Hand-over after the visit to a contract assembler with three machine halls.

They want a wheeled mobile manipulator with two arms, to sort parts, carry totes and load machines that were laid out for people. They can't staff the late shift. With their sister plants we see 100 robots a year. The works cost should stay under 45,000 euro each, and there is little money for tooling.

**Work**
- The heaviest tote weighs 20 kg. It is taken in both hands, for seconds at a time.
- Ordinary parts weigh up to 3.5 kg a hand, held close to the body all shift.
- Grip heights run from 200 to 1900 mm, at 200 mm ahead of the base.
- It must span 1.9 m from hand to hand without driving.
- Handles, lids and knobs are made for people. Their own tools fit ISO 9409-1-50-4-M6, so each arm must offer that face.

**Getting about**
- The narrowest door is 800 x 2000 mm clear. The loading platform takes 200 kg.
- It needs 1.2 m/s, and must move sideways along the benches, where it has no room to turn.
- The old floor can leave one wheel 15 mm above or below the plane of the others.
- Four hours on a charge at 320 W average. Their chargers are 48 V.
- Indoors, dry, 0 to 40 °C.

**People**
- Staff walk around it. It must stop before it reaches someone in its path.
- If any gap between body and base can close, 120 mm must remain, as ISO 13854 asks for a foot or an arm.
- If someone is pinned with the drives off, a colleague must be able to free them.
- A fitter of 80 kg will kneel on the base.
- No cables outside, since they snag on racks.

The designer's answer:

**How far an arm can reach before the shoulder gives out**

A span of 1.9 m with shoulders 245 mm from the middle asks for at least 705 mm from shoulder to grip. The upper limit comes from torque. I want shoulder barrels of about 92 mm, and the largest strain wave reducer that fits has an 85 mm case, rated 50 N m with a peak of 120. I take 330 mm upper arm, 320 forearm and 185 from wrist to grip, so 835 in all. Half the tote gives 10 × 9.81 × 0.835 = 82 N m. I estimate 29 more for the arm itself, so 111 N m.

The heights come next. The shoulder sits 190 mm behind the base's nose, so a grip 200 ahead of it lies 390 ahead of the shoulder. There the arm covers √(835² − 390²) = 738 mm up and down, 1476 in all, and the brief asks for 1700. A fixed torso would need arms of √(850² + 390²) = 935 mm. The load alone would then ask 92 N m, and the longer arm's weight would take the sum past the peak. So the torso rides on a lift. I stop the column at 1720 mm, well under the door, and the foot gap limits the low end, which leaves 635 mm of travel. The shoulders run from 823 to 1458 mm.

**Joints**

Each arm has seven axes, so that the elbow can move aside while the hand holds still. The first five are hollow modules in two sizes, 85 and 70 mm across. One design in two sizes means 1,000 modules a year, which serves the cost aim better than five special joints. Each has a 160:1 reducer with a crossed roller output bearing, a frameless motor, a brake, two encoder rings and its own driver board. A 10 mm bore takes the wires.

The elbow sees 10 × 9.81 × 0.505 = 50 N m plus about 8 for the forearm, against a peak of 64. The upper arm's twist can see the same. At 70 % in the gear the motors give 111 / 112 = 0.99 and 58 / 112 = 0.52 N m, a quarter over their ratings of 0.8 and 0.42. That is acceptable for seconds. At rest the brakes hold 160 and 96 N m at the output. With 3.5 kg close in, the elbow needs 17 + 8 = 25 N m of its rated 30. The forearm's twist sees 98 × 0.185 × sin 45° = 13 N m of its 20.

Two more geared modules at the wrist would put 1.8 kg of bought parts 650 mm from the shoulder. That is 11.5 N m, before their housings and links. Instead, two 700 N screw actuators lie in the forearm and work a cardan cross, together for pitch and against each other for yaw. They add under 4 N m, which the 29 already include. In pitch alone, at the worst lever, they give 2 × 700 × 0.0148 = 20.7 N m, and the load asks 98 × 0.185 = 18. The hand's own weight comes on top, but for seconds the wrist may give 30.

Links are milled from 7075, module housings turned from 6061. The upper arm link is a closed 50 x 50 tube with a 44 bore, stiff in twist. A parallel gripper would be cheaper, but it can't work lids and knobs, so I buy five-finger hands. Hooked over four fingers, 98 N asks 24.5 × 0.04 = 1 N m of a knuckle rated 1.5. The flange behind the hand carries the ISO face.

**The lift, and keeping hands out of it**

A carriage wrapped round the column would leave rails and screw exposed. I put them inside, and carry the torso on two 12.7 mm plates that pass through 19 mm slots. A finger fits in, which is a miss. A flexible strip must close each slot, moving with its plate and rolling up above and below it. The base's cooling air now leaves there, and needs more vents in the column's cap than its two 4 mm holes, all too narrow for a finger. Room for the rolls and the size of the vents have to be worked out. The moving mass with the tote is about 55 kg, or 540 N. A 1.27 N m servo on a 5 mm lead gives 2π × 1.27 × 0.9 / 0.005 = 1,436 N, and its 1.5 N m brake holds the 540 × 0.005 / 2π = 0.43 N m. The tote at full reach loads the guides with 196 × 1.15 = 226 N m. On blocks 160 apart, two at each height, that is 0.7 kN each, of 17.8, which leaves ample room for the torso's own weight. Spine and covers are extrusions: long constant sections with cheap dies.

**Base**

Two driven wheels with castors can't go sideways. Mecanum wheels can, but their rollers slip and need even load on a poor floor. I take four steered hub wheels of 140 mm. Turning a loaded 52 mm tyre on the spot asks about 0.8 × 478 × 0.013 = 5 N m, of 25. Pulling away with 195 kg at 1 m/s² asks 195 × 0.07 / 4 = 3.4 N m a wheel, of 7. The rear axle rocks ±2.6°, which lets one wheel stand 20 mm out.

The frame is welded mainly from 9.5 mm laser-cut steel plate. It is cheap, and its weight is useful low down. With the tote at full reach, 20 × 0.755 = 15 kg m tips the robot over the front axle, and I estimate 41 holding it back. The 200 kg limit allows this. Sideways, the rocking axle narrows the support to a triangle until it meets its stops, so tipping with the tote swung aside must still be worked out.

Four hours at 320 W are 1,280 Wh. A 48 V 30 Ah lithium iron phosphate pack holds 1,440 and slides in from behind.

The kneeling fitter is carried by a 4.76 mm aluminium plate on ten posts, with the roof lying on it on rubber strips. At 100 a year, injection tools for shells this large would break the tooling budget, so the base's shells are thermoformed PC-ABS, 3 mm thick and routed. Smaller covers with bosses are moulded in aluminium tools where quantity or detail pays for one. Most of the others are printed in nylon.

**Cables, stopping and rescue**

Six wires pass from board to board through each arm's bores, and lie untwisted at mid-range. Power and data reach the torso by an energy chain inside the column, beside its spine. The stop button, the fields of four lidars and a pressure-sensitive edge under each flank of the torso work a safety relay, which drops both contactors and the gate supply of wheels, lift and arms. Hold-to-run buttons then free the wheels, raise the lift, or free one arm.

**Assembly and service**

Modules are tested on the bench, then built into arms while the wires are threaded. The wheels go into the frame from below. Column, torso with arms, head and most shells follow. Later, two screws free the chest, and the deck panel lifts off its magnets over the fuse hatch.

**Check**

- 20 kg tote: not shown yet, and for short, gentle lifts only, gripped at its middle. 111 of 120 N m and 58 of 64 leave under a tenth, and the arm's share is estimated, so it has to be worked out from the parts' weights. The torque is about twice the gears' rating, so their life is to be tested.
- 3.5 kg a hand all shift: met close in, 25 of 30 N m. At full reach about 2.6 kg is the limit.
- Grip heights: met, 85 to 2196 mm at 200 ahead. Span: met, 2160 mm.
- Tool face: met, four M6 on a 50 mm circle round a 31.5 H7 recess. Human handles: to be tested.
- Door: met, 596 mm over hanging arms and 1720 high. Mass: 175 kg, or 195 with the tote, of the platform's 200. The changes asked for here must fit in the 5 kg left, which is to be checked.
- Speed: met, 1.5 m/s. Sideways travel: met, the wheels steer ±140° and need 90.
- Uneven floor: met, 20 mm.
- Four hours at 320 W from 48 V: met on paper with a new pack, 4.5 h. The average draw is to be tested. Once age or cold takes 11 % of the capacity it is missed, so a larger pack or a time to change it has to be worked out. The buyer must say whether the chargers reach the 54.8 V that 15 such cells need.
- 0 to 40 °C: to be tested.
- Foot gap: met under the torso, missed under the arms. With the lift's lower stop 15 mm further down, the torso shell would leave 121 mm, but the safety edge under it 117, which is 3 short. The stop's 10 mm rubber buffer gives way too. Where the stop sits, 132 mm remain, or 122 with the buffer squeezed flat. The edge trips on anything larger that lies under it. Hanging arms can still close on the base, as told below.
- Stopping for people: missed sideways, otherwise to be tested. The lidar fields are a single channel, not a certified safety function, and a wedge along each flank stays unseen. Certified safety scanners that see all round must replace the lidars, at a higher price. They are at least twice as wide, and where the base finds room for them has to be worked out.
- Freeing a pinned person: missed if battery and charger both fail, otherwise to be tested. The buttons need 24 V from one of the two. A small reserve battery must feed them if both fail; its size, place and charging have to be worked out.
- Kneeling fitter: missed on the end cowls, otherwise to be tested. I estimate under 3 mm of sag at 120 MPa. The end cowls have no plate under them, and each needs one; its shape over steering drives and cables has to be worked out.
- No outside cables: missed at the wrist, where the hand's lead crosses an open notch. A gaiter must close the notch, and how it follows the wrist's swing has to be worked out. Between column and torso the trunk cables cross a 13 mm gap, lying in a slot of the left carrying plate. There they would be open to both sides, so a 1 mm aluminium cover is stuck on each face, and leaves 2 mm to the torso. Met elsewhere above the base. Below it, the hub motors' wires lie in open grooves of the wheel brackets, which need covers.
- 45,000 euro and little tooling: not costed. Parts, labour, dies and moulds must be added up before release. Two module sizes, plate frame, formed shells and printed covers serve it.

Other trade-offs remain. Wheel brakes of 7 N m would give 4 × 7 / 0.07 = 400 N, which with the tote held out at full height would use up the whole tipping margin. I take brakes of 3.5 N m, which halve that force, at twice the stopping distance: 195 × 1.5² / (2 × 200) = 1.1 m from full speed. It must still drive with the load drawn in. Hanging arms would meet the base at the bottom of the lift, and only the controller prevents that. A safety-rated check of arm and lift positions must stop both with 120 mm left; its sensors have to be worked out. Under full load I expect the upper arm link to let the hand sag by up to 3 mm, and the shoulder link by up to 5 more. The neck has no brakes.

**Fingers, knees and a blind flank**

The model that follows doesn't have the column's strips and further vents, the wheel brackets' covers, the safety scanners, the reserve battery, the plates under the end cowls, the wrist's gaiter and the safety-rated check of arm and lift positions. All of them hold up its release. The weight and cost of all are still to be added up.

design.py (build123d, millimetres) builds the pieces and their assembly, and ends with product, the parts list, where each made piece names the folder of its shop programs. Its other words: bodies: what moves as one, the first standing still; joins: how the copies of a body hold; joints: a tree, each at 0 in the pose drawn; stops: copies that meet at the end of a range; loops: pins that close a linkage; couples: gears, screws, belts and cables; rolls: how it runs on the floor; order: each copy with the way it comes from, and how far; show: about six seconds of the product at work; along: threaded on before the wire is fixed; bends: pressed aside as the other moves; yearly: how many are made in a year; spec: the ratings, loads, sizes and flows of such a product; drives: what moves each axis; tools: tool points with their payload; harnesses: wires and cables with their ends, holds and runs, cut to length; tolerances: datums, sizes and fits that matter, by piece. Part 1 of 5:

FILE: design.py
"""Dual-arm wheeled lift robot: four steered wheels, a lift column, a torso with a pan-tilt head, two 7-axis arms with hands."""
import math
from collections import defaultdict
from functools import cache
from typing import NamedTuple

from build123d import *


# ---------------------------------------------------------------- axes and link lengths
# +x is the robot's left, -y its front. The pieces of one sub-assembly share its origin.
HEIGHT = 1720
TRACK, WHEELBASE, WHEEL_D, WHEEL_W = 440, 560, 140, 52
SHOULDER_X, SHOULDER_Y, SHOULDER_Z = 245, -200, 1318
SHOULDER_RISE = 15  # the first arm axis points this much upward
UPPER_ARM, FOREARM, WRIST_TO_FLANGE, WRIST_TO_GRIP = 330, 320, 58, 185
NECK_Y, TILT_Z = -278, 1410
LIFT_RANGE = (-495, 140)
STEER_RANGE = (-140, 140)
PAN_RANGE, TILT_RANGE = (-80, 80), (-25, 35)
ARM_RANGES = {"shoulder pitch": (-50, 180), "shoulder roll": (-5, 165), "arm twist": (-100, 100), "elbow": (0, 120),
              "forearm twist": (-113, 113), "wrist pitch": (-45, 45), "wrist yaw": (-35, 35)}  # from the hanging arm
# The elbow folds until its covers meet. Each range holds for its own two links; the controller keeps the arms off the body.
# Wrist pitch and yaw reach their ends one at a time; together they reach 30 and 22
POSE = {"left": (0, 14, 40, 64, -20, 6, -14), "right": (-23, -3, 3, 71, 0, 6, 11)}
SIDES = {"left": 1, "right": -1}

# ---------------------------------------------------------------- features
X, Y, Z = Vector(1, 0, 0), Vector(0, 1, 0), Vector(0, 0, 1)
ADD, CUT, KEEP = Mode.ADD, Mode.SUBTRACT, Mode.INTERSECT
FAR = 2000  # beyond every piece
LEAD_IN, FRAME_DOWEL_D, FRAME_DOWEL_L, PIN_POSITION = 0.5, 5, 16, 0.03
DRAFT = 0.012  # of moulded walls, bosses and wells: 0.7 degrees
SHUT_OFF = 0.065  # of edges along which a mould's cavity shuts on its core: 3.7 degrees
PITCH = {2: 0.4, 2.5: 0.45, 3: 0.5, 4: 0.7, 5: 0.8, 6: 1.0, 8: 1.25, 10: 1.5}
CLEARANCE = {2: 2.4, 2.5: 2.9, 3: 3.4, 4: 4.5, 5: 5.5, 6: 6.6, 8: 9, 10: 11}
COUNTERBORE = {2: 4.5, 2.5: 5.5, 3: 6.5, 4: 8.5, 5: 10, 6: 11, 8: 15, 10: 18}


def outline(points):
    """A face through the corners (u, v), or (u, v, radius) where a corner is rounded."""
    with BuildSketch() as sketch:
        Polygon(*[p[:2] for p in points], align=None)
        for u, v, radius in (p for p in points if len(p) == 3 and p[2] > 0):
            fillet(sketch.vertices().sort_by_distance((u, v, 0))[0], radius)
    return sketch.sketch


def grown(points, gap):
    with BuildSketch() as sketch:
        add(outline(points))
        if gap:
            offset(amount=gap)
    return sketch.sketch


def both_sides(half):
    """The corners of an outline that is symmetric in u, from those with u > 0."""
    return [*half, *((-p[0], *p[1:]) for p in reversed(half))]


def oblong(u0, u1, v0, v1, radius=0):
    return [(u0, v0, radius), (u1, v0, radius), (u1, v1, radius), (u0, v1, radius)]


def prism(section, axis, start, end, mode=ADD, at=Location()):
    """Extrudes a section along "x" (drawn in y, z), "y" (in x, z) or "z" (in x, y)."""
    plane = {"x": Plane.YZ.offset(start), "y": Plane.XZ.offset(-start), "z": Plane.XY.offset(start)}[axis]
    face = at * (plane * (outline(section) if isinstance(section, list) else section))
    return extrude(face, end - start, dir=turned_by(at, {"x": X, "y": Y, "z": Z}[axis]), mode=mode)


def block(x0, x1, y0, y1, z0, z1, mode=ADD, radius=0):
    return prism(oblong(x0, x1, y0, y1, radius), "z", z0, z1, mode)


def spin(profile, mode=ADD, at=Location()):
    """Revolves the half section (radius, z) about the z axis of at."""
    return revolve(at * (Plane.XZ * outline(profile)), Axis.Z.located(at), mode=mode)


def sleeve(bore, d, z0, z1, mode=ADD, at=Location()):
    return spin(oblong(bore / 2, d / 2, z0, z1), mode, at)


def rod(d, start, along, length, mode=ADD):
    with Locations(facing(start, along)):
        return Cylinder(d / 2, length, align=(Align.CENTER, Align.CENTER, Align.MIN), mode=mode)


def facing(point, way):
    return Location(Plane(Vector(point), z_dir=Vector(way)))


def moved_by(place, point):
    return (place * Pos(Vector(point))).position


def turned_by(place, way):
    return moved_by(place, way) - place.position


def polar(radius, degrees, z=0):
    return Vector(radius * math.cos(math.radians(degrees)), radius * math.sin(math.radians(degrees)), z)


def bolt_circle(d, count, z=0, first=0):
    return [polar(d / 2, first + 360 * k / count, z) for k in range(count)]


class Bore(NamedTuple):
    """A drilled hole. thread: its tapped depth, drawn at the major diameter; flat: it has no drill point."""
    at: Vector
    along: Vector
    d: float
    depth: float
    thread: float = 0
    flat: bool = False
    reamed: bool = False
    draft: float = 0

    @property
    def drill_d(self):
        return round(self.d - PITCH[self.d] + 0.001, 2 if self.d < 3 else 1) if self.thread else self.d


def drill(bores):
    cutters = []
    for b in bores:
        r = b.drill_d / 2
        mouth = [(b.d / 2, 0), (b.d / 2, b.thread), (r, b.thread)] if b.thread else [(r + b.draft * b.depth, 0)]
        floor = [(r, b.depth), (0, b.depth + (0 if b.flat else 0.6 * r))]
        cutters.append(spin([(0, 0), *mouth, *floor], Mode.PRIVATE, facing(b.at, b.along)))
    add(cutters, mode=CUT)


class Screws(NamedTuple):
    """A pattern of like screws. Their heads bear on seats, and their thread starts grip further along."""
    size: float
    length: float
    seats: list
    along: Vector
    grip: float
    sunk: float = 0  # depth of the counterbore
    standard: str = "ISO4762"
    draft: float = 0

    def moved(self, place):
        return self._replace(seats=[moved_by(place, p) for p in self.seats], along=turned_by(place, self.along))

    def mirrored(self):
        flip = lambda v: Vector(-v.X, v.Y, v.Z)
        return self._replace(seats=[flip(Vector(p)) for p in self.seats], along=flip(self.along))

    def clear(self, start=0, end=None, d=None):
        shanks = [Bore(Vector(p) + self.along * start, self.along, d or CLEARANCE[self.size], (end or self.grip) - start, flat=True) for p in self.seats]
        heads = [Bore(Vector(p) - self.along * self.sunk, self.along, COUNTERBORE[self.size], self.sunk, flat=True, draft=self.draft) for p in self.seats]
        return (heads if self.sunk and not start else []) + shanks

    def tapped(self, through=0):
        pitch = PITCH[self.size]
        thread = through or math.ceil(2 * (self.length - self.grip + 2 * pitch)) / 2
        return [Bore(Vector(p) + self.along * self.grip, self.along, self.size, thread + (0.01 if through else 2 * pitch), thread, flat=bool(through)) for p in self.seats]


class Dowels(NamedTuple):
    """Pins that locate two pieces of a frame. They are pressed into one, and half of each stands out of its face."""
    points: list
    out: Vector

    def moved(self, place):
        return Dowels([moved_by(place, p) for p in self.points], turned_by(place, self.out))

    def holes(self, way, fit, through):
        return [Bore(Vector(p), way, FRAME_DOWEL_D + fit, through or FRAME_DOWEL_L / 2 + 2, flat=bool(through), reamed=True) for p in self.points]

    def tight(self, through=0):
        return self.holes(-self.out, -PIN_PRESS, through)

    def sliding(self, through=0):
        return self.holes(self.out, 0.03, through)

    def free(self):
        return [hole._replace(reamed=False) for hole in self.holes(self.out, 0.2, 0)]


def closely_placed(points):
    """Dowel holes whose places are held close, so that any two pieces of a lot go together."""
    return [{"at": xyz(p), "d": FRAME_DOWEL_D, "position": PIN_POSITION} for p in points]


def faired(rows):
    """Rows at even steps, on curves that pass through the given ones and never overshoot them."""
    steps = [math.hypot(b[0] - a[0], max(abs(v - u) for u, v in zip(a[1:4], b[1:4]))) for a, b in zip(rows, rows[1:])]
    rates = [[(v - u) / h for u, v in zip(a, b)] for a, b, h in zip(rows, rows[1:], steps)]
    slopes = [rates[0], *([2 * p * q / (p + q) if p * q > 0 else 0 for p, q in zip(a, b)] for a, b in zip(rates, rates[1:])), rates[-1]]
    out, count = [], min(max(round(1.6 * sum(steps) / min(steps)), 8), 30)
    for i in range(count):
        s, k = i * sum(steps) / (count - 1), 0
        while k < len(steps) - 1 and s > steps[k]:
            s, k = s - steps[k], k + 1
        t, h = s / steps[k], steps[k]
        out.append([(1 + 2 * t) * (1 - t) ** 2 * a + t * (1 - t) ** 2 * h * p + t * t * (3 - 2 * t) * b + t * t * (t - 1) * h * q
                    for a, b, p, q in zip(rows[k], rows[k + 1], slopes[k], slopes[k + 1])])
    return out


def inset(rows, wall, signs, ends):
    """The rows of the room inside a wall. ends: 1 where an end is closed, -1 where it is open."""
    out = []
    for k, row in enumerate(rows):
        a, b = rows[max(k - 1, 0)], rows[min(k + 1, len(rows) - 1)]
        slopes = [-sign * (b[i] - a[i]) / (b[0] - a[0]) for i, sign in enumerate(signs, 1)]
        mean = sum(slopes) / len(slopes)
        shift = ends[0] if k == 0 else -ends[1] if k == len(rows) - 1 else mean / math.hypot(1, mean)
        sizes = [row[i] + sign * wall * (math.hypot(1, m) - m * shift) for (i, sign), m in zip(enumerate(signs, 1), slopes)]
        out.append((row[0] + wall * shift, *sizes, *row[len(signs) + 1:]))
    return out


def sculpted(rows, wall=0, ends=(-1, -1), at=Location()):
    """A smooth solid through rows (z, half width, front y, rear y, fullness in front, fullness behind, y of the widest line)."""
    sections = []
    for z, half, front, rear, n_front, n_rear, mid in faired(inset(rows, wall, (-1, 1, -1), ends)):
        points = []
        for way in bolt_circle(2, 32, first=56.25):
            n, depth = (n_rear, rear - mid) if way.Y > 0 else (n_front, mid - front)
            reach = (abs(way.X) ** n + abs(way.Y) ** n) ** (-1 / n)
            points.append(moved_by(at, (half * reach * way.X, mid + depth * reach * way.Y, z)))
        sections.append(Wire([Edge.make_spline(points, periodic=True, parameters=list(range(33)))]))
    return Solid.make_loft(sections)


def tubular(rows):
    """Rows (z, half width, half depth, fullness) of a body that is centred on its axis."""
    return [(z, w, -d, d, n, n, 0) for z, w, d, n in rows]


def mirrored(part):
    with BuildPart() as twin:
        add(part)
        mirror(about=Plane.YZ, mode=Mode.REPLACE)
    return twin.part


def handed(place, side):
    """The place on that side of the robot, from the one on its left."""
    if SIDES[side] > 0:
        return place
    p, x, z = place.position, turned_by(place, X), turned_by(place, Z)
    return Location(Plane((-p.X, p.Y, p.Z), x_dir=(x.X, -x.Y, -x.Z), z_dir=(-z.X, z.Y, z.Z)))


SHOULDER = Pos(SHOULDER_X, SHOULDER_Y, SHOULDER_Z) * Rot(0, -SHOULDER_RISE, 0)
ALONG_X, ALONG_Y = Rot(0, 90, 0), Rot(-90, 0, 0)  # lay a piece's z along x or y


def arm_frames(side):
    """The frames of the shoulder seat and of the seven links. From the second link on, the hanging arm runs along -z."""
    q = POSE[side]
    steps = [Rot(-q[0], 0, 0), Rot(0, SHOULDER_RISE - q[1], 0), Rot(0, 0, -q[2]), Pos(0, 0, -UPPER_ARM) * Rot(-q[3], 0, 0),
             Rot(0, 0, -q[4]), Pos(0, 0, -FOREARM) * Rot(-q[5], 0, 0), Rot(0, -q[6], 0)]
    frames = [SHOULDER]
    for step in steps:
        frames.append(frames[-1] * step)
    return [handed(frame, side) for frame in frames]


# ---------------------------------------------------------------- parts list and order of assembly
WHITE, SILVER, VIOLET, BLACK = "#e6e7ea paint", "#cfd0d3 paint", "#4d4d92 paint", "#1d1d1f paint"
ALU, STEEL, MOULDED = "aluminium 6061-T6", "mild steel S235", "PC-ABS"
PIECES, BORES, PLACES, BODIES = {}, defaultdict(list), defaultdict(list), defaultdict(list, base=[])
SCREW_SIZES, JOINS, JOINTS, DRIVES, COUPLES, LOOPS, STOPS, TOOLS, HARNESSES = {}, [], [], [], [], [], [], [], []


def xyz(v):
    return [round(c, 5) for c in Vector(v)]


def threads(bores):
    return [{"male": False, "d": b.d, "pitch": PITCH[b.d], "from": xyz(b.at), "to": xyz(Vector(b.at) + b.along * b.thread)} for b in bores if b.thread]


def made(name, material, finish, bores=(), **more):
    BORES[name] += bores
    PIECES[name] = {"folder": name.lower().replace(" ", "_"), "material": material, "finish": finish, **more}


def bought(name, what, material=None, finish=None, grams=None, bores=(), **more):
    BORES[name] += bores
    PIECES[name] = {"bought": what, **({"material": material, "finish": finish, "grams": grams} if material else {}), **more}


def joint(name, kind, on, moves, frame, axis, span=None, **more):
    JOINTS.append({"name": name, "type": kind, "on": on, "moves": moves, "at": xyz(frame.position), "axis": xyz(turned_by(frame, axis)),
                   **({"range": list(span)} if span else {}), **more})


def drive(name, by, rated, peak, speed, brake=True, **more):
    DRIVES.append({"joint": name, "by": list(by), "rated": rated, "peak": peak, "speed": speed, "brake": brake, **more})


class Bench:
    """The steps in which one sub-assembly is put together. Places and ways are given in its frame."""

    def __init__(self, name, body, frame=Location(), steps=None):
        self.name, self.body, self.frame, self.steps = name, body, frame, [] if steps is None else steps

    def on(self, body, frame=None):
        return Bench(self.name, body, self.frame if frame is None else frame, self.steps)

    def copy(self, piece, place=Location(), body=None):
        PLACES[piece].append(self.frame * place)
        BODIES[body or self.body].append(name := f"{piece}-{len(PLACES[piece])}")
        return name

    def step(self, copies, way=None, travel=40, **more):
        self.steps.append({"put": list(copies), **({} if way is None else {"from": xyz(turned_by(self.frame, way)), "travel": travel}), **more})
        return copies

    def put(self, piece, place=Location(), way=None, travel=40, body=None, join=None, **more):
        name = self.copy(piece, place, body)
        self.step([name], way, travel, **more)
        if join:
            JOINS.append([name, *join])
        return name

    def mount(self, group, way=None, travel=100, aside=None):
        self.steps.append({"group": group.name, "steps": group.steps})
        if aside:
            self.step(["@" + group.name], path=[xyz(turned_by(self.frame, move)) for move in (way * travel, aside)])
        else:
            self.step(["@" + group.name], way, travel)

    def screw(self, *patterns, travel=0, aside=None):
        """Cap screws that clamp metal on metal are class 12.9 and set with thread lock; those through plastics and boards go in dry."""
        for s in patterns:
            size = f"M{s.size:g}x{s.length:g}"
            piece = {"ISO4762": "Cap screw ", "ISO7380": "Button screw "}[s.standard] + size
            bought(piece, f"{s.standard} {size}")
            SCREW_SIZES[piece] = (s.standard, s.size, s.length)
            last, out = [self.copy(piece, facing(p, -s.along)) for p in s.seats], travel or s.length + min(s.sunk, 10) + 1
            if aside:
                self.step(last, path=[xyz(turned_by(self.frame, way)) for way in (-s.along * out, aside)])
            else:
                self.step(last, -s.along, out)
        return last[-1]

    def dowels(self, pins, host):
        for copy in self.step([self.copy("Frame dowel", facing(Vector(p) - pins.out * FRAME_DOWEL_L / 2, pins.out)) for p in pins.points], pins.out, FRAME_DOWEL_L):
            JOINS.append([copy, host, "press"])

    def grommet(self, place, host, aside=None, out=9):
        """Pushes a split grommet into a bore; aside: the way to it, under what stands over the bore."""
        moves = [turned_by(place, Z) * out] + ([aside * 50] if aside else [])
        return self.put("Cable grommet", place, join=(host, "press"), path=[xyz(turned_by(self.frame, move)) for move in moves])

    def inserts(self, s, host):
        """Melts a brass insert into a printed boss for each screw."""
        bought(piece := f"Insert M{s.size}", f"INSERT M{s.size}x{INSERT_L}")
        for copy in self.step([self.copy(piece, facing(Vector(p) + s.along * s.grip, -s.along)) for p in s.seats], -s.along, 10):
            JOINS.append([copy, host, "press"])


HEADS = {"ISO4762": {2: (3.8, 2, 1.5), 2.5: (4.5, 2.5, 2), 3: (5.5, 3, 2.5), 4: (7, 4, 3), 5: (8.5, 5, 4), 6: (10, 6, 5), 8: (13, 8, 6), 10: (16, 10, 8)},
         "ISO7380": {3: (5.7, 1.65, 2), 4: (7.6, 2.2, 2.5), 5: (9.5, 2.75, 3)}}  # head diameter, head height, key


def make_screw(piece):
    standard, size, length = SCREW_SIZES[piece]
    d, high, key = HEADS[standard][size]
    with BuildPart() as screw:
        spin([(0, -length), (size / 2, -length), (size / 2, 0), (d / 2, 0), (d / 2 if standard == "ISO4762" else 0.7 * key, high), (0, high)])
        prism([tuple(p)[:2] for p in bolt_circle(key * 1.155, 6)], "z", 0.45 * high, high, CUT)
    return screw.part


def make_ring(bore, d, height):
    with BuildPart() as ring:
        sleeve(bore, d, 0, height)
    return ring.part


def make_standoff(size, length, flats):
    with BuildPart() as standoff:
        prism([tuple(p)[:2] for p in bolt_circle(flats * 1.155, 6)], "z", 0, length)
        rod(size, (0, 0, 0), -Z, STANDOFF_STUD[size])
        rod(size, (0, 0, length), -Z, STANDOFF_STUD[size], CUT)
    return standoff.part


def standoff(name, size, length):
    stud = STANDOFF_STUD[size]
    bought(name, f"hexagon standoff M{size:g} x {length}, male and female", "brass", "nickel", round(0.02 * size ** 2 * length, 1), [Bore(Z * length, -Z, size, stud, stud)],
           threads=[{"male": True, "d": size, "pitch": PITCH[size], "from": [0, 0, 0], "to": [0, 0, -stud]}])


def insert_holes(s):
    return [Bore(Vector(p) + s.along * s.grip, s.along, s.size + 1, max(INSERT_L, s.length - s.grip) + 1.5, flat=True) for p in s.seats]


STANDOFF_STUD, BOARD_T, INSERT_L = {2.5: 6, 3: 6, 4: 8, 5: 8}, 1.6, 6


# ---------------------------------------------------------------- outer shapes
# Each function gives the outer body, or with a wall the room inside it.
BASE_W, BASE_L, BASE_CORNER = 580, 780, 150
SHELL_Z, BELT_Z, EAVE_Z, DECK_Z = 175, 250, 328, 346
BASE_ROWS = [(BELT_Z, BASE_L / 2, BASE_CORNER), (262, 387, 150), (278, 376, 150), (300, 348, 146), (EAVE_Z, 290, 132)]  # z, half length, corner
BASE_CROWN, BASE_BLEND = (356, 252, 196, 62), 0.16  # z, half width, half length, corner; the share of the bevel that each of its two blends takes
TROUGH_R = 2000  # the deck is dished between its two shoulders
TROUGH_Z = DECK_Z - 2 + TROUGH_R
NOSE_SCOOP = [(-400, 226), (-374, 283, 70), (-285, 327, 300), (-160, 367), (-160, 400), (-420, 400), (-420, 226)]  # y, z: it leaves a crease from each headlamp up to the deck
COLUMN_W, COLUMN_FRONT, COLUMN_REAR, COLUMN_EAVE = 260, 5, 198, 1612
TORSO_ROWS = [(978, 52, -278, -140, 2.6, 3, -225), (984, 70, -300, -124, 2.6, 3, -228), (1005, 85, -320, -110, 2.6, 3, -234),
              (1045, 94, -331, -104, 2.6, 3, -240), (1095, 103, -346, -98, 2.5, 2.8, -245), (1150, 118, -364, -92, 2.6, 2.6, -255),
              (1205, 133, -368, -88, 2.7, 2.5, -270), (1265, 148, -365, -85, 2.8, 2.6, -283), (1308, 152, -359, -88, 3.2, 3, -280),
              (1332, 148, -349, -98, 3.4, 3.4, -262), (1347, 128, -338, -122, 3.2, 3.2, -248), (1356, 82, -330, -168, 2.5, 2.5, -258),
              (1369, 48, -326, -230, 2, 2, NECK_Y)]
BACK_ROWS = [(980, 66, -200, -30, 4, 5, -110), (986, 84, -200, -18, 4, 6, -110), (1005, 99, -200, -10, 4, 7, -100), (1050, 108, -200, -8, 4, 7, -90),
             (1135, 120, -200, -8, 4, 7, -90), (1208, 122, -200, -8, 4, 7, -90), (1226, 121, -200, -30, 4, 7, -100), (1264, 102, -200, -122, 4, 5, -150)]
HEAD_ROWS = [(-340, 64, -44, 42, 4, 5, 0), (-335, 73, -51, 49, 4.2, 5.5, 0), (-320, 78, -57, 53, 4.2, 6, 0), (-280, 79, -62, 53, 3.8, 5, 0),
             (-230, 77, -60, 48, 3.4, 4, 0), (-195, 71, -51, 41, 3, 3.4, 0), (-178, 58, -38, 31, 2.8, 3, 0), (-171, 38, -22, 18, 2.5, 2.5, 0)]  # along y
HEAD_Z = 1460
YOKE_D, YOKE_HALF, BARREL_HALF = 92, 62, 32  # the shoulder's violet fork, and the silver barrel in it
YOKE_ROWS = [(-146, 49, 49, 2), (-112, 47.5, 49, 2), (-88, 41, 52, 2.5), (-62, 36.5, 58, 4), (-42, 35.5, 60.5, 5.5), (-10, 35, 60.5, 5.5)]  # along x
SHOULDER_ROWS = [(-122, 47, 47, 2), (-82, 47, 47, 2), (-66, 45, 45.5, 2), (-56, 41, 40, 2.3), (-47, 38, 31.5, 3), (-36, 36, 31, 3.5), (-10, 34, 31, 4)]
UPPER_ARM_ROWS = [(-306, 51.5, 39, 3.6), (-280, 51.5, 44, 3.3), (-230, 48.5, 46.5, 2.3), (-160, 47, 47, 2), (-123, 47, 47, 2)]
ELBOW_D, ELBOW_OUTER, ELBOW_SPLIT, ELBOW_INNER = 80, 53, 3, -61
COLLAR_ROWS = [(-77, 42.5, 42.5, 2), (-50, 43, 41, 2.2), (-20, 44, 37, 2.5)]
FOREARM_ROWS = [(-316, 42.5, 42.5, 2.1), (-260, 43, 43.5, 2.2), (-180, 43, 43.5, 2.1), (-78, 42.5, 42.5, 2)]
UPPER_SCOOP, LOWER_SCOOP = 29.5, 30  # bevels that let the elbow fold
RUNNING_GAP = 1


def plan(z, half_w, half_l, corner):
    return Plane.XY.offset(z) * outline(oblong(-half_w, half_w, -half_l, half_l, corner))


@cache
def base_body(wall=0):
    def toward(a, b, share):
        return [p + share * (q - p) for p, q in zip(a, b)]

    def blend(a, corner, b):
        return [toward(toward(a, corner, t), toward(corner, b, t), t) for t in (0.25, 0.5, 0.75, 1)]

    *nose, eave = [(z, BASE_W / 2, length, corner) for z, length, corner in faired(BASE_ROWS)]
    brow = toward(BASE_CROWN, eave, BASE_BLEND)
    outer = [*nose, *blend(nose[-1], eave, toward(eave, BASE_CROWN, BASE_BLEND)), brow, *blend(brow, BASE_CROWN, [BASE_CROWN[0], *toward(BASE_CROWN, eave, -BASE_BLEND)[1:]])]
    root = math.sqrt(2)  # a corner is set in by its reach along the diagonal
    rows = [(z, w, length, ((w + length) / root - reach) / (root - 1))
            for z, w, length, reach in inset([(z, w, length, (w + length) / root - r * (root - 1)) for z, w, length, r in outer], wall, (-1, -1, -1), (0, 1))]
    with BuildPart() as body:
        for band in (rows[:-9], rows[-10:-5], rows[-6:-4], rows[-5:]):
            loft([plan(*row) for row in band], ruled=len(band) == 2)
        extrude(plan(*rows[0]), BELT_Z - SHELL_Z + wall, dir=-Z)
        rod(2 * (TROUGH_R + wall), (0, -BASE_L / 2, TROUGH_Z), Y, BASE_L, CUT)
        prism(grown(NOSE_SCOOP, wall), "x", -BASE_W, BASE_W, CUT)
    return body.part


@cache
def torso_body(wall=0):
    return sculpted(TORSO_ROWS, wall, (1, 1))


@cache
def back_body(wall=0):
    return sculpted(BACK_ROWS, wall, (1, 1))


@cache
def head_body(wall=0):
    return sculpted(HEAD_ROWS, wall, (1, 1), Pos(0, 0, HEAD_Z) * Location(Plane((0, 0, 0), x_dir=-X, z_dir=Y)))


def drum(d, start, end, edges, at, mode=ADD):
    spin([(0, start), (d / 2, start, edges[0]), (d / 2, end, edges[1]), (0, end)], mode, at)


def scoop(degrees, z, way, wall):
    """Bevels the front of a limb along a plane through the elbow's axis."""
    edge = polar(200, 90 + degrees)
    shift = wall / math.cos(math.radians(degrees))
    prism([(shift, z), (edge.X + shift, z + way * edge.Y), (-200, z + way * edge.Y), (-200, z)], "x", -100, 100, CUT)


@cache
def yoke_body(wall=0):
    with BuildPart() as body:
        add(sculpted(tubular(YOKE_ROWS), wall, at=ALONG_X))
        drum(YOKE_D - 2 * wall, wall - YOKE_HALF, YOKE_HALF - wall, (7 - wall, 7 - wall), ALONG_Y)
    return body.part


@cache
def shoulder_body(wall=0):
    with BuildPart() as body:
        add(sculpted(tubular(SHOULDER_ROWS), wall))
        r, end = (YOKE_D - 1) / 2 - wall, BARREL_HALF + wall
        spin([(0, -end), (r - DRAFT * end, -end), (r, 0), (r - DRAFT * end, end), (0, end)], at=ALONG_Y)
    return body.part


@cache
def upper_arm_body(wall=0):
    elbow = Pos(0, 0, -UPPER_ARM) * ALONG_X
    with BuildPart() as body:
        add(sculpted(tubular(UPPER_ARM_ROWS), wall, (1, -1)))
        scoop(UPPER_SCOOP, -UPPER_ARM, 1, wall)
        drum(ELBOW_D - 2 * wall, ELBOW_SPLIT - wall, ELBOW_OUTER - wall, (0, 4 - wall), elbow)
    return body.part


@cache
def elbow_body(wall=0):
    with BuildPart() as body:
        add(sculpted(tubular(COLLAR_ROWS), wall, (-1, 1)))
        scoop(LOWER_SCOOP, 0, -1, wall)
        drum(ELBOW_D - 2 * wall, ELBOW_INNER + wall, ELBOW_SPLIT + wall, (6 - wall, 0), ALONG_X)
    return body.part


@cache
def forearm_body(wall=0):
    return sculpted(tubular(FOREARM_ROWS), wall)


CAP_Z, CAP_TOP_HALF, CAP_TOP_FRONT, CAP_TOP_REAR = 1598, 78, 32, 110


@cache
def cap_body(wall=0):
    half, low, top = COLUMN_W / 2 - wall, CAP_Z - wall, HEIGHT - wall
    front, rear = COLUMN_FRONT + wall, COLUMN_REAR - wall
    with BuildPart() as body:
        prism(both_sides([(half + 1, low), (half + 1, COLUMN_EAVE - wall / 4), (CAP_TOP_HALF - wall * 0.6, top, 40 - wall)]), "y", 0, COLUMN_REAR + 5)
        prism([(front - 1, low), (front - 1, COLUMN_EAVE), (CAP_TOP_FRONT + wall * 0.8, top + 1, 12 - wall), (CAP_TOP_REAR - wall / 2, top + 1, 30 - wall),
               (rear + 1, COLUMN_EAVE + 22 - wall / 2), (rear + 1, low)], "x", -COLUMN_W, COLUMN_W, KEEP)
        loft([Plane.XY.offset(z) * outline(oblong(lean - half, half - lean, front + lean, rear - lean, 8 - wall))
              for z in (low, HEIGHT + 5) for lean in [DRAFT * (z - CAP_Z)]], mode=KEEP)
    return body.part


# ---------------------------------------------------------------- arm joint modules
# z runs from the output face back through reducer, motor, brake and encoders to the driver board.
class Module(NamedTuple):
    name: str
    d: float  # reducer case and housing flange
    reducer_l: float
    pitch_d: float
    output_d: float
    output_circle: float
    output_screw: float
    body_d: float  # the housing's seat in its link
    motor_d: float
    stack: float
    gap_d: float
    rotor_bore: float
    ratio: int
    rated: float
    peak: float
    speed: float

    @property
    def flange_end(self):
        return self.reducer_l + 4

    @property
    def stack_z(self):
        return self.reducer_l + 8

    @property
    def housing_end(self):
        return self.stack_z + self.stack + 6

    @property
    def board_z(self):
        return self.housing_end + SHIELD_T + BRAKE_EAR + BOARD_STANDOFF

    @property
    def case_screws(self):
        count, length = (16, 45) if self.d > 80 else (12, 40)  # their friction holds 228 or 138 N m, over the brake's 160 or 96
        return Screws(3, length, bolt_circle(self.d - 6, count, CASE_STEP, 180 / count), Z, self.flange_end - CASE_STEP)

    @property
    def shield_screws(self):
        return Screws(2, 8, bolt_circle((self.body_d + self.motor_d) / 2, 3, self.housing_end + SHIELD_T, 60), -Z, SHIELD_T)

    def output_screws(self, grip):
        return Screws(self.output_screw, 20 if grip > 11 else 16, bolt_circle(self.output_circle, 6, -grip), Z, grip)

    @property
    def dowel(self):
        return Y * self.output_circle / 2

    @property
    def output_holes(self):
        return [Bore(p, Z, self.output_screw, 10.1, 10, True) for p in bolt_circle(self.output_circle, 6)] + [Bore(self.dowel, Z, DOWEL_D + 0.03, DOWEL_OUT + 2, flat=True)]

    def dowel_hole(self, place, depth):
        """The hole for the dowel that clocks a link on the output. It is tight in the link, and slides in the output."""
        return Bore(moved_by(place, self.dowel), turned_by(place, -Z), DOWEL_D - PIN_PRESS, depth, flat=True, reamed=True)


LARGE = Module("Large", 85, 37, 63.5, 58, 42, 6, 72, 60, 16, 43, 33, 160, 50, 120, 180)
MEDIUM = Module("Medium", 70, 30, 50.8, 46, 34, 5, 58, 50, 14, 35, 26, 160, 30, 64, 225)
FOREARM_TWIST = MEDIUM._replace(rated=20, peak=30)  # its current is limited to what the wrist's fork bears
SHAFT_BORE, SHAFT_END_D, JOURNAL_D, BEARING_D, BEARING_W = 13, 16, 17, 26, 5  # bearings 6803, clearance C3: tight on the shaft, sliding in their seats
SEAL_D, SEAL_W, SEAL_LAND_D, WAVE_WASHER_T = 23, 3, 16.94, 0.6
TUBE_BORE, TUBE_D, TUBE_PLAY, TUBE_Z, TUBE_BEARING_D, TUBE_BEARING_W = 10, 12, 0.02, 5, 18, 4  # bearing 6701
PILOT_D, PILOT_H, CASE_STEP = 22, 2.5, 4
SHIELD_T, BRAKE_H, BRAKE_EAR, BRAKE_HUB_L, BOARD_STANDOFF, DRIVER_D = 3, 11, 3, 4.5, 16, 54
ENCODER_HUB_Z, TUBE_BEARING_Z, RING_T, RING_GAP = 8.5, 13.5, 2.2, 1.4  # from the housing's end; the rings are bonded against a gauge that sets their gap to the board
RING_TOP, OUTPUT_RING_D, MOTOR_RING_D = SHIELD_T + BRAKE_EAR + BOARD_STANDOFF - RING_GAP, 29, 36
POLE_PITCH, POLE_PAIRS = 1.28, {"OUTPUT": 32, "MOTOR": 8}  # the motor's ring has as many as its rotor, so that the angle for commutation is known at power-up
PLAY, BOND, SNUG_BOND, PIN_PRESS, BEARING_PRESS = 0.04, 0.05, 0.03, 0.02, 0.01  # on diameter: pilots, seats with retaining compound, press fits
DOWEL_D, DOWEL_L, DOWEL_OUT = 4, 10, 3
GROMMET_D, GROMMET_BORE, GROMMET_L = TUBE_BORE, 4.4, 3  # slit, and pushed in round the wires once their plugs have passed
POSTS = bolt_circle(46, 3, first=90)
BOARD_SCREWS = Screws(2.5, 6, [p + Z * BOARD_T for p in POSTS], -Z, BOARD_T)
BRAKE_LEAD_ANGLE = 238
MOTOR_LEADS, BRAKE_LEADS, LEAD_WAY = Vector(0, -22.3, 0), polar(22.6, BRAKE_LEAD_ANGLE), Vector(0, -20.8, 0)
BUS_SOCKET, SIGNAL_SOCKET = (10, 15), (20.4, 3.2)  # surface-mounted, so that no pin stands over the rings

for m, frame_size, grams, torque, holding in ((LARGE, 25, (730, 260, 130, 185, 75, 150), 0.8, 1), (MEDIUM, 20, (420, 155, 75, 112, 49, 90), 0.42, 0.6)):
    reducer = f"strain wave reducer, short hollow unit {frame_size} with crossed roller output bearing and seal, {m.ratio} to 1"
    motor = f"frameless torque motor {m.motor_d} x {m.stack}, bore {m.rotor_bore}, {POLE_PAIRS['MOTOR']} pole pairs, {torque} N m, 48 V"
    brake = f"thin spring-applied brake {holding} N m, 24 V 6 W, bore {SHAFT_END_D}, {m.motor_d} x {BRAKE_H}"
    bought(f"{m.name} circular spline", reducer, "alloy steel", "grey steel", grams[0], m.case_screws.clear())
    bought(f"{m.name} flexspline", reducer, "alloy steel", "bright steel", grams[1], m.output_holes)
    bought(f"{m.name} wave generator", reducer, "bearing steel", "bright steel", grams[2])
    bought(f"{m.name} stator", motor, "laminated silicon steel and copper", "copper", grams[3])
    bought(f"{m.name} rotor", motor, "steel ring with neodymium magnets", "nickel", grams[4])
    bought(f"{m.name} brake", brake, "steel", "blackened steel", grams[5])
    bought(f"{m.name} brake hub", brake, "steel", "steel", 12)
    made(f"{m.name} motor housing", ALU, "anodised aluminium", m.case_screws.clear(m.reducer_l - CASE_STEP) + m.shield_screws.tapped())
    made(f"{m.name} rotor shaft", "stainless steel 303", "stainless steel")
    made(f"{m.name} end shield", ALU, "anodised aluminium", m.shield_screws.clear(d=2.2) + [Bore(LEAD_WAY + Z * (m.housing_end + SHIELD_T), -Z, 6.5, 4.5, flat=True)]
         + [Bore(p + Z * (m.housing_end + SHIELD_T), -Z, 2.5, 4.01, 4, True) for p in POSTS])
    made(f"{m.name} cable tube", "stainless steel 304", "stainless steel")
for part_name in ("Rotor bearing inner ring", "Rotor bearing outer ring"):
    bought(part_name, "BEARING 6803")
bought("Shaft seal", "shaft seal 17 x 23 x 3", "rubber NBR", "black rubber", 1.5)
bought("Wave washer", "wave spring washer for a bearing of 26, free height 1.5, 25 N as fitted", "spring steel", "blackened steel", 0.5)
for part_name, grams in (("Tube bearing inner ring", 1), ("Tube bearing outer ring", 2)):
    bought(part_name, f"sealed ball bearing 6701, {TUBE_D} x {TUBE_BEARING_D} x {TUBE_BEARING_W}", "bearing steel", "bright steel", grams)
bought("Tube seal", f"shaft seal {TUBE_D} x {SHAFT_END_D} x {SEAL_W}", "rubber NBR", "black rubber", 0.8)
made("Encoder hub", ALU, "anodised aluminium")
bought("Motor encoder ring", f"magnetic encoder ring {MOTOR_RING_D}, one track of {POLE_PAIRS['MOTOR']} pole pairs round a steel sleeve", "steel and ferrite rubber", "dark grey plastic", 7)
bought("Output encoder ring", f"magnetic encoder ring {OUTPUT_RING_D}, bore {TUBE_D}, absolute, nonius tracks of {POLE_PAIRS['OUTPUT']} and {POLE_PAIRS['OUTPUT'] - 1} pole pairs",
       "steel and ferrite rubber", "dark grey plastic", 7)
bought("Cable grommet", f"split rubber cable grommet {GROMMET_D} x {GROMMET_BORE}", "rubber EPDM", "black rubber", 0.3)
bought("Output dowel", f"ISO2338 {DOWEL_D}x{DOWEL_L}")
bought("Frame dowel", f"ISO2338 {FRAME_DOWEL_D}x{FRAME_DOWEL_L}")
standoff("Driver standoff", 2.5, BOARD_STANDOFF)
made("Driver board", "FR4", "green")
TOLERANCES = {}
for m in (LARGE, MEDIUM):
    TOLERANCES[f"{m.name} rotor shaft"] = {"features": [{"at": [(JOURNAL_D + BEARING_PRESS) / 2, 0, z], "size": "h6", "ra": 0.8} for z in (m.reducer_l, m.housing_end)]}
    for part_name, z in (("motor housing", m.reducer_l), ("end shield", m.housing_end)):
        TOLERANCES[f"{m.name} {part_name}"] = {"features": [{"at": [BEARING_D / 2, 0, z], "size": "H7"}]}


def make_circular_spline(m):
    with BuildPart() as case:
        spin([(m.output_d / 2 + 0.05, 1), (m.d / 2 - 6.2, 1), (m.d / 2 - 6.2, CASE_STEP), (m.d / 2, CASE_STEP),
              (m.d / 2, m.reducer_l), (m.body_d / 2 - 2, m.reducer_l), (m.body_d / 2 - 2, m.reducer_l - 2),
              (m.pitch_d / 2 + 0.1, m.reducer_l - 2), (m.pitch_d / 2 + 0.1, 12), (m.output_d / 2 + 0.05, 12)])
        drill(BORES[f"{m.name} circular spline"])
    return case.part


def make_flexspline(m):
    r, rim = m.pitch_d / 2 - 0.1, m.reducer_l - 2.2
    with BuildPart() as cup:
        spin([(PILOT_D / 2, 0), (m.output_d / 2, 0), (m.output_d / 2, 12.1), (r, 12.1), (r, rim), (r - 0.7, rim), (r - 0.7, 13), (11, 13), (11, 10.5), (TUBE_D / 2, 10.5),
              (TUBE_D / 2, TUBE_Z), (TUBE_BORE / 2, TUBE_Z), (TUBE_BORE / 2, 3.5), (PILOT_D / 2, 3.5)])
        drill(BORES[f"{m.name} flexspline"])
    return cup.part


def make_wave_generator(m):
    r, a = m.pitch_d / 2 - 0.9, m.reducer_l
    with BuildPart() as plug:
        spin([(SHAFT_END_D / 2, a - 18.7), (10, a - 18.7), (10, a - 15.5), (13, a - 15.5), (13, a - 10), (r, a - 10), (r, a - 2.4), (17, a - 2.4), (17, a - 7.5),
              (SHAFT_END_D / 2, a - 7.5)])
    return plug.part


def make_stator(m):
    with BuildPart() as stator:
        sleeve(m.gap_d, m.motor_d, m.stack_z, m.stack_z + m.stack)
        sleeve(m.gap_d, m.motor_d - 3.2, m.stack_z - 4, m.stack_z + m.stack + 4)  # end windings
    return stator.part


def motor_housing(m):
    a, end, c = m.reducer_l, m.housing_end, LEAD_IN
    pilot, seat, bore, ring = (m.body_d - 4 - PLAY) / 2, (m.body_d - PLAY) / 2, (m.motor_d + BOND) / 2, BEARING_D / 2
    with BuildPart() as housing:
        spin([(9.5, a - 7), (16, a - 7), (16, a - 1.5), (pilot - c, a - 1.5), (pilot, a - 1.5 + c), (pilot, a), (m.d / 2, a), (m.d / 2, m.flange_end),
              (seat, m.flange_end), (seat, end - 0.3), (seat - 0.3, end), (bore + 0.3, end), (bore, end - 0.3), (bore, m.stack_z), (m.motor_d / 2 - 0.8, m.stack_z),
              (m.motor_d / 2 - 0.8, a + 3), (ring + c, a + 3), (ring, a + 3 - c), (ring, a - 2), (SEAL_D / 2, a - 2), (SEAL_D / 2, a - 6), (9.5, a - 6)])
        drill(BORES[f"{m.name} motor housing"])
    return housing.part


def rotor_shaft(m):
    a, b, c = m.reducer_l, m.housing_end, 0.3
    end, journal, seat = (SHAFT_END_D - SNUG_BOND) / 2, (JOURNAL_D + BEARING_PRESS) / 2, (m.rotor_bore - BOND) / 2
    with BuildPart() as shaft:
        spin([(SHAFT_BORE / 2, a - 15.5), (end - c, a - 15.5), (end, a - 15), (end, a - 7.5), (journal - 0.2, a - 7.5), (SEAL_LAND_D / 2, a - 7),
              (SEAL_LAND_D / 2, a - 2.5), (journal, a - 2.1), (journal, a + 3), (9.5, a + 3), (9.5, a + 6),
              (seat + 1.5, a + 6), (seat + 1.5, m.stack_z), (seat, m.stack_z), (seat, b - 6 - c), (seat - c, b - 6), (9.5, b - 6), (9.5, b - 4), (journal, b - 4),
              (journal, b + 3.5), (journal - 0.15, b + 4), (end, b + 4), (end, b + 12.5), (end - c, b + 13), (SHAFT_BORE / 2, b + 13)])
    return shaft.part


def end_shield(m):
    b, rim, floor = m.housing_end, m.body_d / 2 - 0.1, m.housing_end + 1 + WAVE_WASHER_T
    with BuildPart() as shield:
        spin([(BEARING_D / 2 + LEAD_IN, b - 4), (15.5, b - 4), (15.5, b - 1), (m.motor_d / 2, b - 1), (m.motor_d / 2, b), (rim, b), (rim, b + SHIELD_T),
              (11, b + SHIELD_T), (11, floor), (BEARING_D / 2, floor), (BEARING_D / 2, b - 4 + LEAD_IN)])
        drill(BORES[f"{m.name} end shield"])
    return shield.part


def cable_tube(m): return make_ring(TUBE_BORE, TUBE_D - TUBE_PLAY, m.housing_end + RING_TOP - TUBE_Z)
def make_large_motor_housing(): return motor_housing(LARGE)
def make_medium_motor_housing(): return motor_housing(MEDIUM)
def make_large_rotor_shaft(): return rotor_shaft(LARGE)
def make_medium_rotor_shaft(): return rotor_shaft(MEDIUM)
def make_large_end_shield(): return end_shield(LARGE)
def make_medium_end_shield(): return end_shield(MEDIUM)
def make_large_cable_tube(): return cable_tube(LARGE)
def make_medium_cable_tube(): return cable_tube(MEDIUM)


def make_inner_ring(bore, land, width):
    with BuildPart() as ring:
        sleeve(bore, land - 0.1, 0, width)
        sleeve(land - 1.2, land + 1, 0.3 * width, 0.7 * width, CUT)  # ball track
    return ring.part


def make_outer_ring(land, d, width):
    with BuildPart() as ring:
        sleeve(land, d, 0, width)
        sleeve(land - 1.16, land + 1, 0.3 * width + 0.02, 0.7 * width - 0.02)  # the row of balls
    return ring.part


def make_brake(m):
    with BuildPart() as brake:
        sleeve(25, m.motor_d, 0, BRAKE_H)
        for p in POSTS:
            rod(2.7, p, Z, BRAKE_EAR, CUT)
            rod(8.5, p + Z * BRAKE_EAR, Z, BRAKE_H, CUT)
        block(-5, 5, -m.motor_d, -18, 0, BRAKE_H, CUT)  # way for the motor's leads
    return brake.part


def make_encoder_hub():
    """Bonded on the rotor shaft's end; it carries the motor's ring outside and the cable tube's bearing inside."""
    bore, seat, spigot, top, c = SHAFT_END_D / 2, (TUBE_BEARING_D + TUBE_PLAY) / 2, (OUTPUT_RING_D + 1 - SNUG_BOND) / 2, TUBE_BEARING_Z + TUBE_BEARING_W, 0.3
    with BuildPart() as carrier:
        spin([(bore, ENCODER_HUB_Z), (11.5, ENCODER_HUB_Z), (11.5, 15), (spigot, 15), (spigot, top - c), (spigot - c, top), (seat + c, top), (seat, top - c),
              (seat, TUBE_BEARING_Z), (bore, TUBE_BEARING_Z)])
    return carrier.part


def make_cable_grommet():
    r = GROMMET_D / 2
    with BuildPart() as grommet:
        spin([(GROMMET_BORE / 2, 0.6 - GROMMET_L), (r, 0.6 - GROMMET_L), (r, 0), (r + 0.8, 0), (r + 0.8, 0.6), (GROMMET_BORE / 2, 0.6)])
    return grommet.part


def make_driver_board():
    with BuildPart() as board:
        sleeve(GROMMET_D, DRIVER_D, 0, BOARD_T)
        drill(BOARD_SCREWS.clear(d=2.7))
    return board.part


def dowelled_link(name, body, frame, piece, m, *faces):
    """A link's dowels are pressed in on a bench, over an anvil, so that no bearing takes the force. faces: where it bears on outputs."""
    unit = Bench(name, body, frame)
    unit.link = unit.put(piece)
    for face in faces:
        unit.put("Output dowel", face * Pos(m.dowel + Z * (DOWEL_OUT - DOWEL_L)), turned_by(face, Z), 12, join=(unit.link, "press"))
    return unit


def joint_module(m, name, frame, output_frame, case, output, sense):
    """Builds one module on its own bench. sense: 1 if the joint turns the output about +z against the case."""
    rotor_body, a, b = name + " rotor", m.reducer_l, m.housing_end
    spindle = Bench(name + " spindle", rotor_body, frame)
    shaft = spindle.put(f"{m.name} rotor shaft")
    rotor = spindle.put(f"{m.name} rotor", Pos(0, 0, m.stack_z), Z, 50, join=(shaft, "glue"))
    for z, way in ((a - 2, -Z), (b - 4, Z)):
        inner, _ = spindle.step([spindle.copy("Rotor bearing inner ring", Pos(0, 0, z)), spindle.copy("Rotor bearing outer ring", Pos(0, 0, z), case)], way)
        JOINS.append([inner, shaft, "press"])
    bench = Bench(name + " module", case, frame)
    housing = bench.put(f"{m.name} motor housing")
    bench.put("Shaft seal", Pos(0, 0, a - 6), Z, join=(housing, "press"))
    bench.stator = bench.put(f"{m.name} stator", way=Z, join=(housing, "glue"))
    bench.mount(spindle, Z, 60)
    bench.put("Wave washer", Pos(0, 0, b + 1), Z)
    bench.put(f"{m.name} end shield", way=Z)
    bench.screw(m.shield_screws)
    bench.brake, hub = bench.step([bench.copy(f"{m.name} brake", Pos(0, 0, b + SHIELD_T)), bench.copy(f"{m.name} brake hub", Pos(0, 0, b + 4), rotor_body)], Z)
    bench.step([bench.copy("Driver standoff", Pos(p + Z * (m.board_z - BOARD_STANDOFF))) for p in POSTS], Z, 20)
    carrier = bench.put("Encoder hub", Pos(0, 0, b), Z, body=rotor_body, join=(shaft, "glue"))
    bench.put("Motor encoder ring", Pos(0, 0, b + RING_TOP - 5), Z, body=rotor_body, join=(carrier, "glue"))
    JOINS.append([hub, shaft, "glue"])
    plug = bench.put(f"{m.name} wave generator", way=-Z, body=rotor_body, join=(shaft, "glue"))
    bench.put("Tube seal", Pos(0, 0, a - 18.7), -Z, body=rotor_body, join=(plug, "press"))  # keeps the gear's grease out of the hollow shaft
    _, cup = bench.step([bench.copy(f"{m.name} circular spline"), bench.copy(f"{m.name} flexspline", frame.inverse() * output_frame, output)], -Z)
    tube = bench.put(f"{m.name} cable tube", Pos(0, 0, TUBE_Z), Z, 90, output, (cup, "glue"))
    place = Pos(0, 0, b + TUBE_BEARING_Z)
    _, outer = bench.step([bench.copy("Tube bearing inner ring", place, output), bench.copy("Tube bearing outer ring", place, rotor_body)], Z)
    JOINS.append([outer, carrier, "glue"])
    bench.put("Output encoder ring", Pos(0, 0, b + RING_TOP - RING_T), Z, body=output, join=(tube, "glue"))
    bench.board = bench.put("Driver board", Pos(0, 0, m.board_z), Z)
    bench.last = bench.screw(BOARD_SCREWS.moved(Pos(0, 0, m.board_z)))
    bench.size = m
    joint(rotor_body, "hinge", case, rotor_body, frame * Pos(0, 0, m.stack_z), Z)
    COUPLES.append({"follows": rotor_body, "drive": name, "ratio": -sense * m.ratio, "between": [plug, cup], "unit": True})
    drive(name, (bench.stator, rotor), m.rated, m.peak, m.speed)
    return bench


# ---------------------------------------------------------------- arm links
PITCH_FACE, ROLL_FACE, TWIST_FACE, ELBOW_FACE, FOREARM_FACE = 112, 42, 158, 34, 150  # output faces, from the shoulder's or the elbow's centre
HUB_H, FOOT_T, RING_W, SOCKET_DEPTH, GROOVE_W, CORNER_R = 3, 12, 22, 66, 7, 8.5  # the socket leaves 18 over the driver board, for fingers
WELL_D, WELL_FLOOR, LINK_BORE, LINK_HALF = 18, -2, 44, 25
MODULE_PLACES = [Location(Plane(origin, x_dir=up.cross(back), z_dir=back)) for origin, back, up in (
    ((-PITCH_FACE, 0, 0), -X, Z), ((0, -ROLL_FACE, 0), Y, Z), ((0, 0, -TWIST_FACE), Z, -Y), ((ELBOW_FACE, 0, 0), -X, Z), ((0, 0, -FOREARM_FACE), Z, -Y))]

class Crank(NamedTuple):
    """A link between two outputs at right angles: its cheek lies on z = 0, its foot on y = reach."""
    name: str
    module: Module
    reach: float
    offset: float
    cheek_r: float
    cheek_t: float
    widths: list  # half width, y
    side: list  # y, z
    slot: tuple  # where the wires pass the beam: from y, to y, up to z
    port: Location  # their grommet on the foot's side
    place: Location

    @property
    def foot(self):
        return Location(Plane((0, self.reach, self.offset), x_dir=X, z_dir=Y))

    @property
    def cheek_screws(self):
        return self.module.output_screws(self.cheek_t - 7)

    @property
    def foot_screws(self):
        return self.module.output_screws(FOOT_T).moved(self.foot)

    @property
    def bores(self):
        return self.cheek_screws.clear() + self.foot_screws.clear() + [
            self.module.dowel_hole(Location(), self.cheek_t - 7), self.module.dowel_hole(self.foot, FOOT_T + 1),
            Bore(Z * PILOT_H, -Z, GROMMET_D, PILOT_H - WELL_FLOOR, flat=True), Bore(moved_by(self.foot, Z * PILOT_H), -Y, GROMMET_D, FOOT_T + PILOT_H, flat=True)]


UPPER_REACH, TUBE_BACK, TUBE_FRONT, TUBE_MOUTH = UPPER_ARM - TWIST_FACE, ELBOW_FACE - LINK_HALF, ELBOW_FACE + LINK_HALF, 54
SHOULDER_CRANK = Crank("Shoulder link", LARGE, PITCH_FACE, ROLL_FACE, 37, 17, [(25, 30, 10)],
                       [(109, 3.6), (88, 0.2, 50), (62, -9), (39, -13, 50), (27, -17), (-40, -17), (-40, 0), (42.5, 0, CORNER_R), (63, 18), (109, 18)], (50, 76, 11), Pos(0, 70, 18),
                       Location(Plane((0, -ROLL_FACE, 0), x_dir=-Z, z_dir=Y)))
UPPER_ARM_CRANK = Crank("Upper arm link", MEDIUM, UPPER_REACH, ELBOW_FACE, 29, 14, [(15.7, 35, CORNER_R), (LINK_HALF, 51)],  # a closed tube from the foot down to the elbow
                        [(UPPER_REACH, TUBE_BACK), (96, TUBE_BACK, 20), (40, -14), (-30, -14), (-30, 0), (35, 0, CORNER_R), (TUBE_MOUTH, 16, CORNER_R),
                         (TUBE_MOUTH, TUBE_FRONT), (UPPER_REACH, TUBE_FRONT)], (), facing((0, 108, TUBE_BACK), -Z),
                        Location(Plane((ELBOW_FACE, 0, -UPPER_ARM), x_dir=-Y, z_dir=-X)))
CHEEK_PORT = facing(Z * WELL_FLOOR, -Z)
COVER_WALL, COVER_SEAT, SEAM, BOSS_WALLS = 2, 2.5, 0.2, 3.5


def cover_screws(points, along, size=3, length=8, seat=COVER_SEAT, sunk=90):
    """Screws that hold a cover by its bosses; the points lie on the face that carries it."""
    return Screws(size, length, [Vector(p) - along * seat for p in points], along, seat, sunk, draft=DRAFT)


SHOULDER_FLAT, ELBOW_FLAT, SPINE_HALF, SPINE_HEEL = 22, 17, 14.5, -288
YOKE_FRONT_SCREWS = Screws(3, 8, [Vector(x, -YOKE_HALF + 1.6, z) for x, z in ((-16, 28), (-16, -28), (32.3, 0))], Y, 1.4, 3, "ISO7380")
YOKE_REAR_SCREWS = cover_screws([(7.5 - PITCH_FACE, 29, z) for z in (-7, 7)], -Y)
SHOULDER_COVER_SCREWS = cover_screws([(x, -SHOULDER_FLAT, -53.5) for x in (-21, 21)], Y)
UPPER_OUTER_SCREWS = cover_screws([(LINK_HALF, 20, z) for z in (-180, -226)], -X)
UPPER_INNER_SCREWS = cover_screws([(-LINK_HALF, -20, z) for z in (-185, -235)], X)
ELBOW_COVER_SCREWS = cover_screws([(x, -ELBOW_FLAT, -46) for x in (4, 22)], Y)
ELBOW_REAR_SCREWS = cover_screws([(x, ELBOW_FLAT, -46) for x in (4, 22)], -Y)
FOREARM_COVER_SCREWS = cover_screws([(SPINE_HALF, -24.5, z) for z in (-190, -252)], -X)
HALF_TURN = Rot(0, 0, 180)

# The wrist is a cardan cross, worked by two linear actuators: together they pitch it, against each other they yaw it
# The cross is a block with two through pins, the thin one locking the thick one; each runs in two dry flanged bushes.
BALL_X, BALL_Y, PIVOT_Y, PIVOT_Z, LUG_HALF = 18.5, 21, 14, -185, 4
BALL_D, BALL_W, BALL_NECK, ROD_EYE_D, ROD_EYE_W, CONE_D = 14, 15, 8, 18, 4, 12  # an eye tilts 38 degrees on its necked ball
CROSS_X, CROSS_Y, CROSS_Z, PITCH_PIN_D, WRIST_PIN_D, WRIST_PIN_L, PUNCH_D = 7.5, 9, 7.5, 10, 6, 32, 3
BUSH_WALL, BUSH_L, BUSH_PLAY, END_PLAY = 1, 7, 0.03, 0.05
CUP_D, CUP_WALL, CUP_RIM, CUP_FLOOR, SPINE_FRONT, SPINE_REAR, FORK_HALF = 68, 1.5, -9, -41, -31, -19, 9
CLEVIS_HALF, CLEVIS_Y, CLEVIS_ROOT, CLEVIS_PILOT_D, HAND_WAY_D = 7, (-16, 27), -26, 15.5, 12
ACTUATOR_D, ACTUATOR_BODY, ACTUATOR_NOSE_D, ACTUATOR_L, RAM_D, RAM_L, HALF_STROKE = 32, (12, 44, 84), 16, 98, 6, 72, 23
WRIST_TORQUE = 20, 30  # rated and peak, at the end of the range, where the lever is 14.8
ANCHOR_HALF = BALL_X + BALL_W / 2
ANCHOR_SCREW = Screws(6, 60, [X * ANCHOR_HALF], -X, 2 * ANCHOR_HALF)  # at each end of the actuators one clamps balls, cones and lug or clevis into one beam
ANCHOR_BORE, CONES = ANCHOR_SCREW.size + 0.1, {"Anchor cone": LUG_HALF, "Clevis cone": CLEVIS_HALF}
FOREARM_FOOT = MEDIUM.output_screws(FOOT_T).moved(Pos(0, 0, -FOREARM_FACE))
CLEVIS_SCREWS = Screws(4, 16, bolt_circle(22, 4, CUP_FLOOR - 6.5, 45), Z, 6.5, 4.5)  # sunk under the floor of the tool's recess
CLEVIS_DOWEL = Vector(0, 21, CUP_FLOOR)
HAND_SCREWS = Screws(6, 16, bolt_circle(50, 4, -WRIST_TO_FLANGE - 5, 45), Z, 5)  # ISO 9409-1-50-4-M6
HAND_PIN, HAND_SOCKET, PALM_TOP = Vector(0, -25, -WRIST_TO_FLANGE), Z * -WRIST_TO_FLANGE, -WRIST_TO_FLANGE - 16
PALM_SCREWS = [Screws(4, 10, [way * 19 + Z * (PALM_TOP - 5)], -way, 4, 0, "ISO7380") for way in (X, Y, -X, -Y)]
FOREARM_BOARD, FOREARM_BOARD_SIZE, SPACER_H = Location(Plane((0, SPINE_REAR + 3, -228), x_dir=-X, z_dir=Y)), (32, 52), 3
FOREARM_SOCKET, PEG_D, PEG_AHEAD = (8.5, 15.5), 3, 5.82  # Micro-Fit 43045-0200
FOREARM_BOARD_SCREWS = Screws(2.5, 10, [(-10, 12, BOARD_T), (10, -14, BOARD_T)], -Z, BOARD_T + SPACER_H)

for crank, screws in ((SHOULDER_CRANK, (YOKE_FRONT_SCREWS, YOKE_REAR_SCREWS)), (UPPER_ARM_CRANK, (UPPER_OUTER_SCREWS, UPPER_INNER_SCREWS))):
    screws = [s.moved(crank.place.inverse()) for s in screws]
    screws += [s.mirrored() for s in screws if crank is UPPER_ARM_CRANK]  # one link serves both arms
    made(crank.name, "aluminium 7075-T6", "anodised aluminium", crank.bores + [b for s in screws for b in s.tapped()]
         + [Bore(crank.port.position, turned_by(crank.port, -Z), GROMMET_D, 7, flat=True)])
BORES["Upper arm link"] += [Bore(Vector(0, TUBE_MOUTH - 6, ELBOW_FACE), Y, LINK_BORE, UPPER_REACH - FOOT_T - TUBE_MOUTH + 6, flat=True)]
made("Shoulder housing", ALU, "anodised aluminium", LARGE.case_screws.tapped() + [b for s in (
    MEDIUM.case_screws.moved(MODULE_PLACES[2]), SHOULDER_COVER_SCREWS, SHOULDER_COVER_SCREWS.moved(HALF_TURN)) for b in s.moved(MODULE_PLACES[1].inverse()).tapped()])
made("Elbow housing", ALU, "anodised aluminium", MEDIUM.case_screws.tapped() + [b for s in (
    MEDIUM.case_screws.moved(MODULE_PLACES[4]), ELBOW_COVER_SCREWS, ELBOW_REAR_SCREWS) for b in s.moved(MODULE_PLACES[3].inverse()).tapped()])
made("Forearm link", "aluminium 7075-T6", "black anodised", FOREARM_FOOT.clear() + FOREARM_COVER_SCREWS.tapped() + FOREARM_COVER_SCREWS.mirrored().tapped()
     + FOREARM_BOARD_SCREWS.moved(FOREARM_BOARD).tapped() + [
     MEDIUM.dowel_hole(Pos(0, 0, -FOREARM_FACE), FOOT_T), Bore(Z * (PILOT_H - FOREARM_FACE), -Z, GROMMET_D, FOOT_T + PILOT_H, flat=True),
     Bore(Vector(SPINE_HALF, 0, -FOREARM), -X, PITCH_PIN_D + 2 * BUSH_WALL, 2 * SPINE_HALF, flat=True, reamed=True),
     Bore(Vector(LUG_HALF, PIVOT_Y, PIVOT_Z), -X, ANCHOR_BORE, 2 * LUG_HALF, flat=True),
     *(Bore(Vector(p.X, p.Y, SPINE_HEEL - 2), Z, 6, 36, flat=True) for p in FOREARM_FOOT.seats if p.Y < -1)])  # the driver's way to the two front screws
made("Wrist cross", "stainless steel 303", "stainless steel", [Bore(X * CROSS_X, -X, PITCH_PIN_D + 0.01, 2 * CROSS_X, flat=True, reamed=True),
                                                               Bore(Y * CROSS_Y, -Y, WRIST_PIN_D - PIN_PRESS, 2 * CROSS_Y, flat=True, reamed=True)])
made("Wrist pitch pin", "stainless steel 303", "stainless steel", [Bore(Y * PITCH_PIN_D / 2, -Y, WRIST_PIN_D + 0.1, PITCH_PIN_D, flat=True)])
made("Wrist clevis", "aluminium 7075-T6", "black anodised", CLEVIS_SCREWS.tapped() + [
    Bore(Y * CLEVIS_Y[0], Y, WRIST_PIN_D + 2 * BUSH_WALL, WRIST_PIN_L + 1, reamed=True), Bore(Y * CLEVIS_Y[1], -Y, PUNCH_D, CLEVIS_Y[1] - WRIST_PIN_L / 2, flat=True),
    Bore(Vector(CLEVIS_HALF, BALL_Y, 0), -X, ANCHOR_BORE, 2 * CLEVIS_HALF, flat=True),
    Bore(Z * (CUP_FLOOR - 2), Z, HAND_WAY_D, CLEVIS_ROOT - CUP_FLOOR + 3, flat=True), Bore(CLEVIS_DOWEL, Z, DOWEL_D + 0.03, DOWEL_OUT + 1, flat=True, reamed=True)])
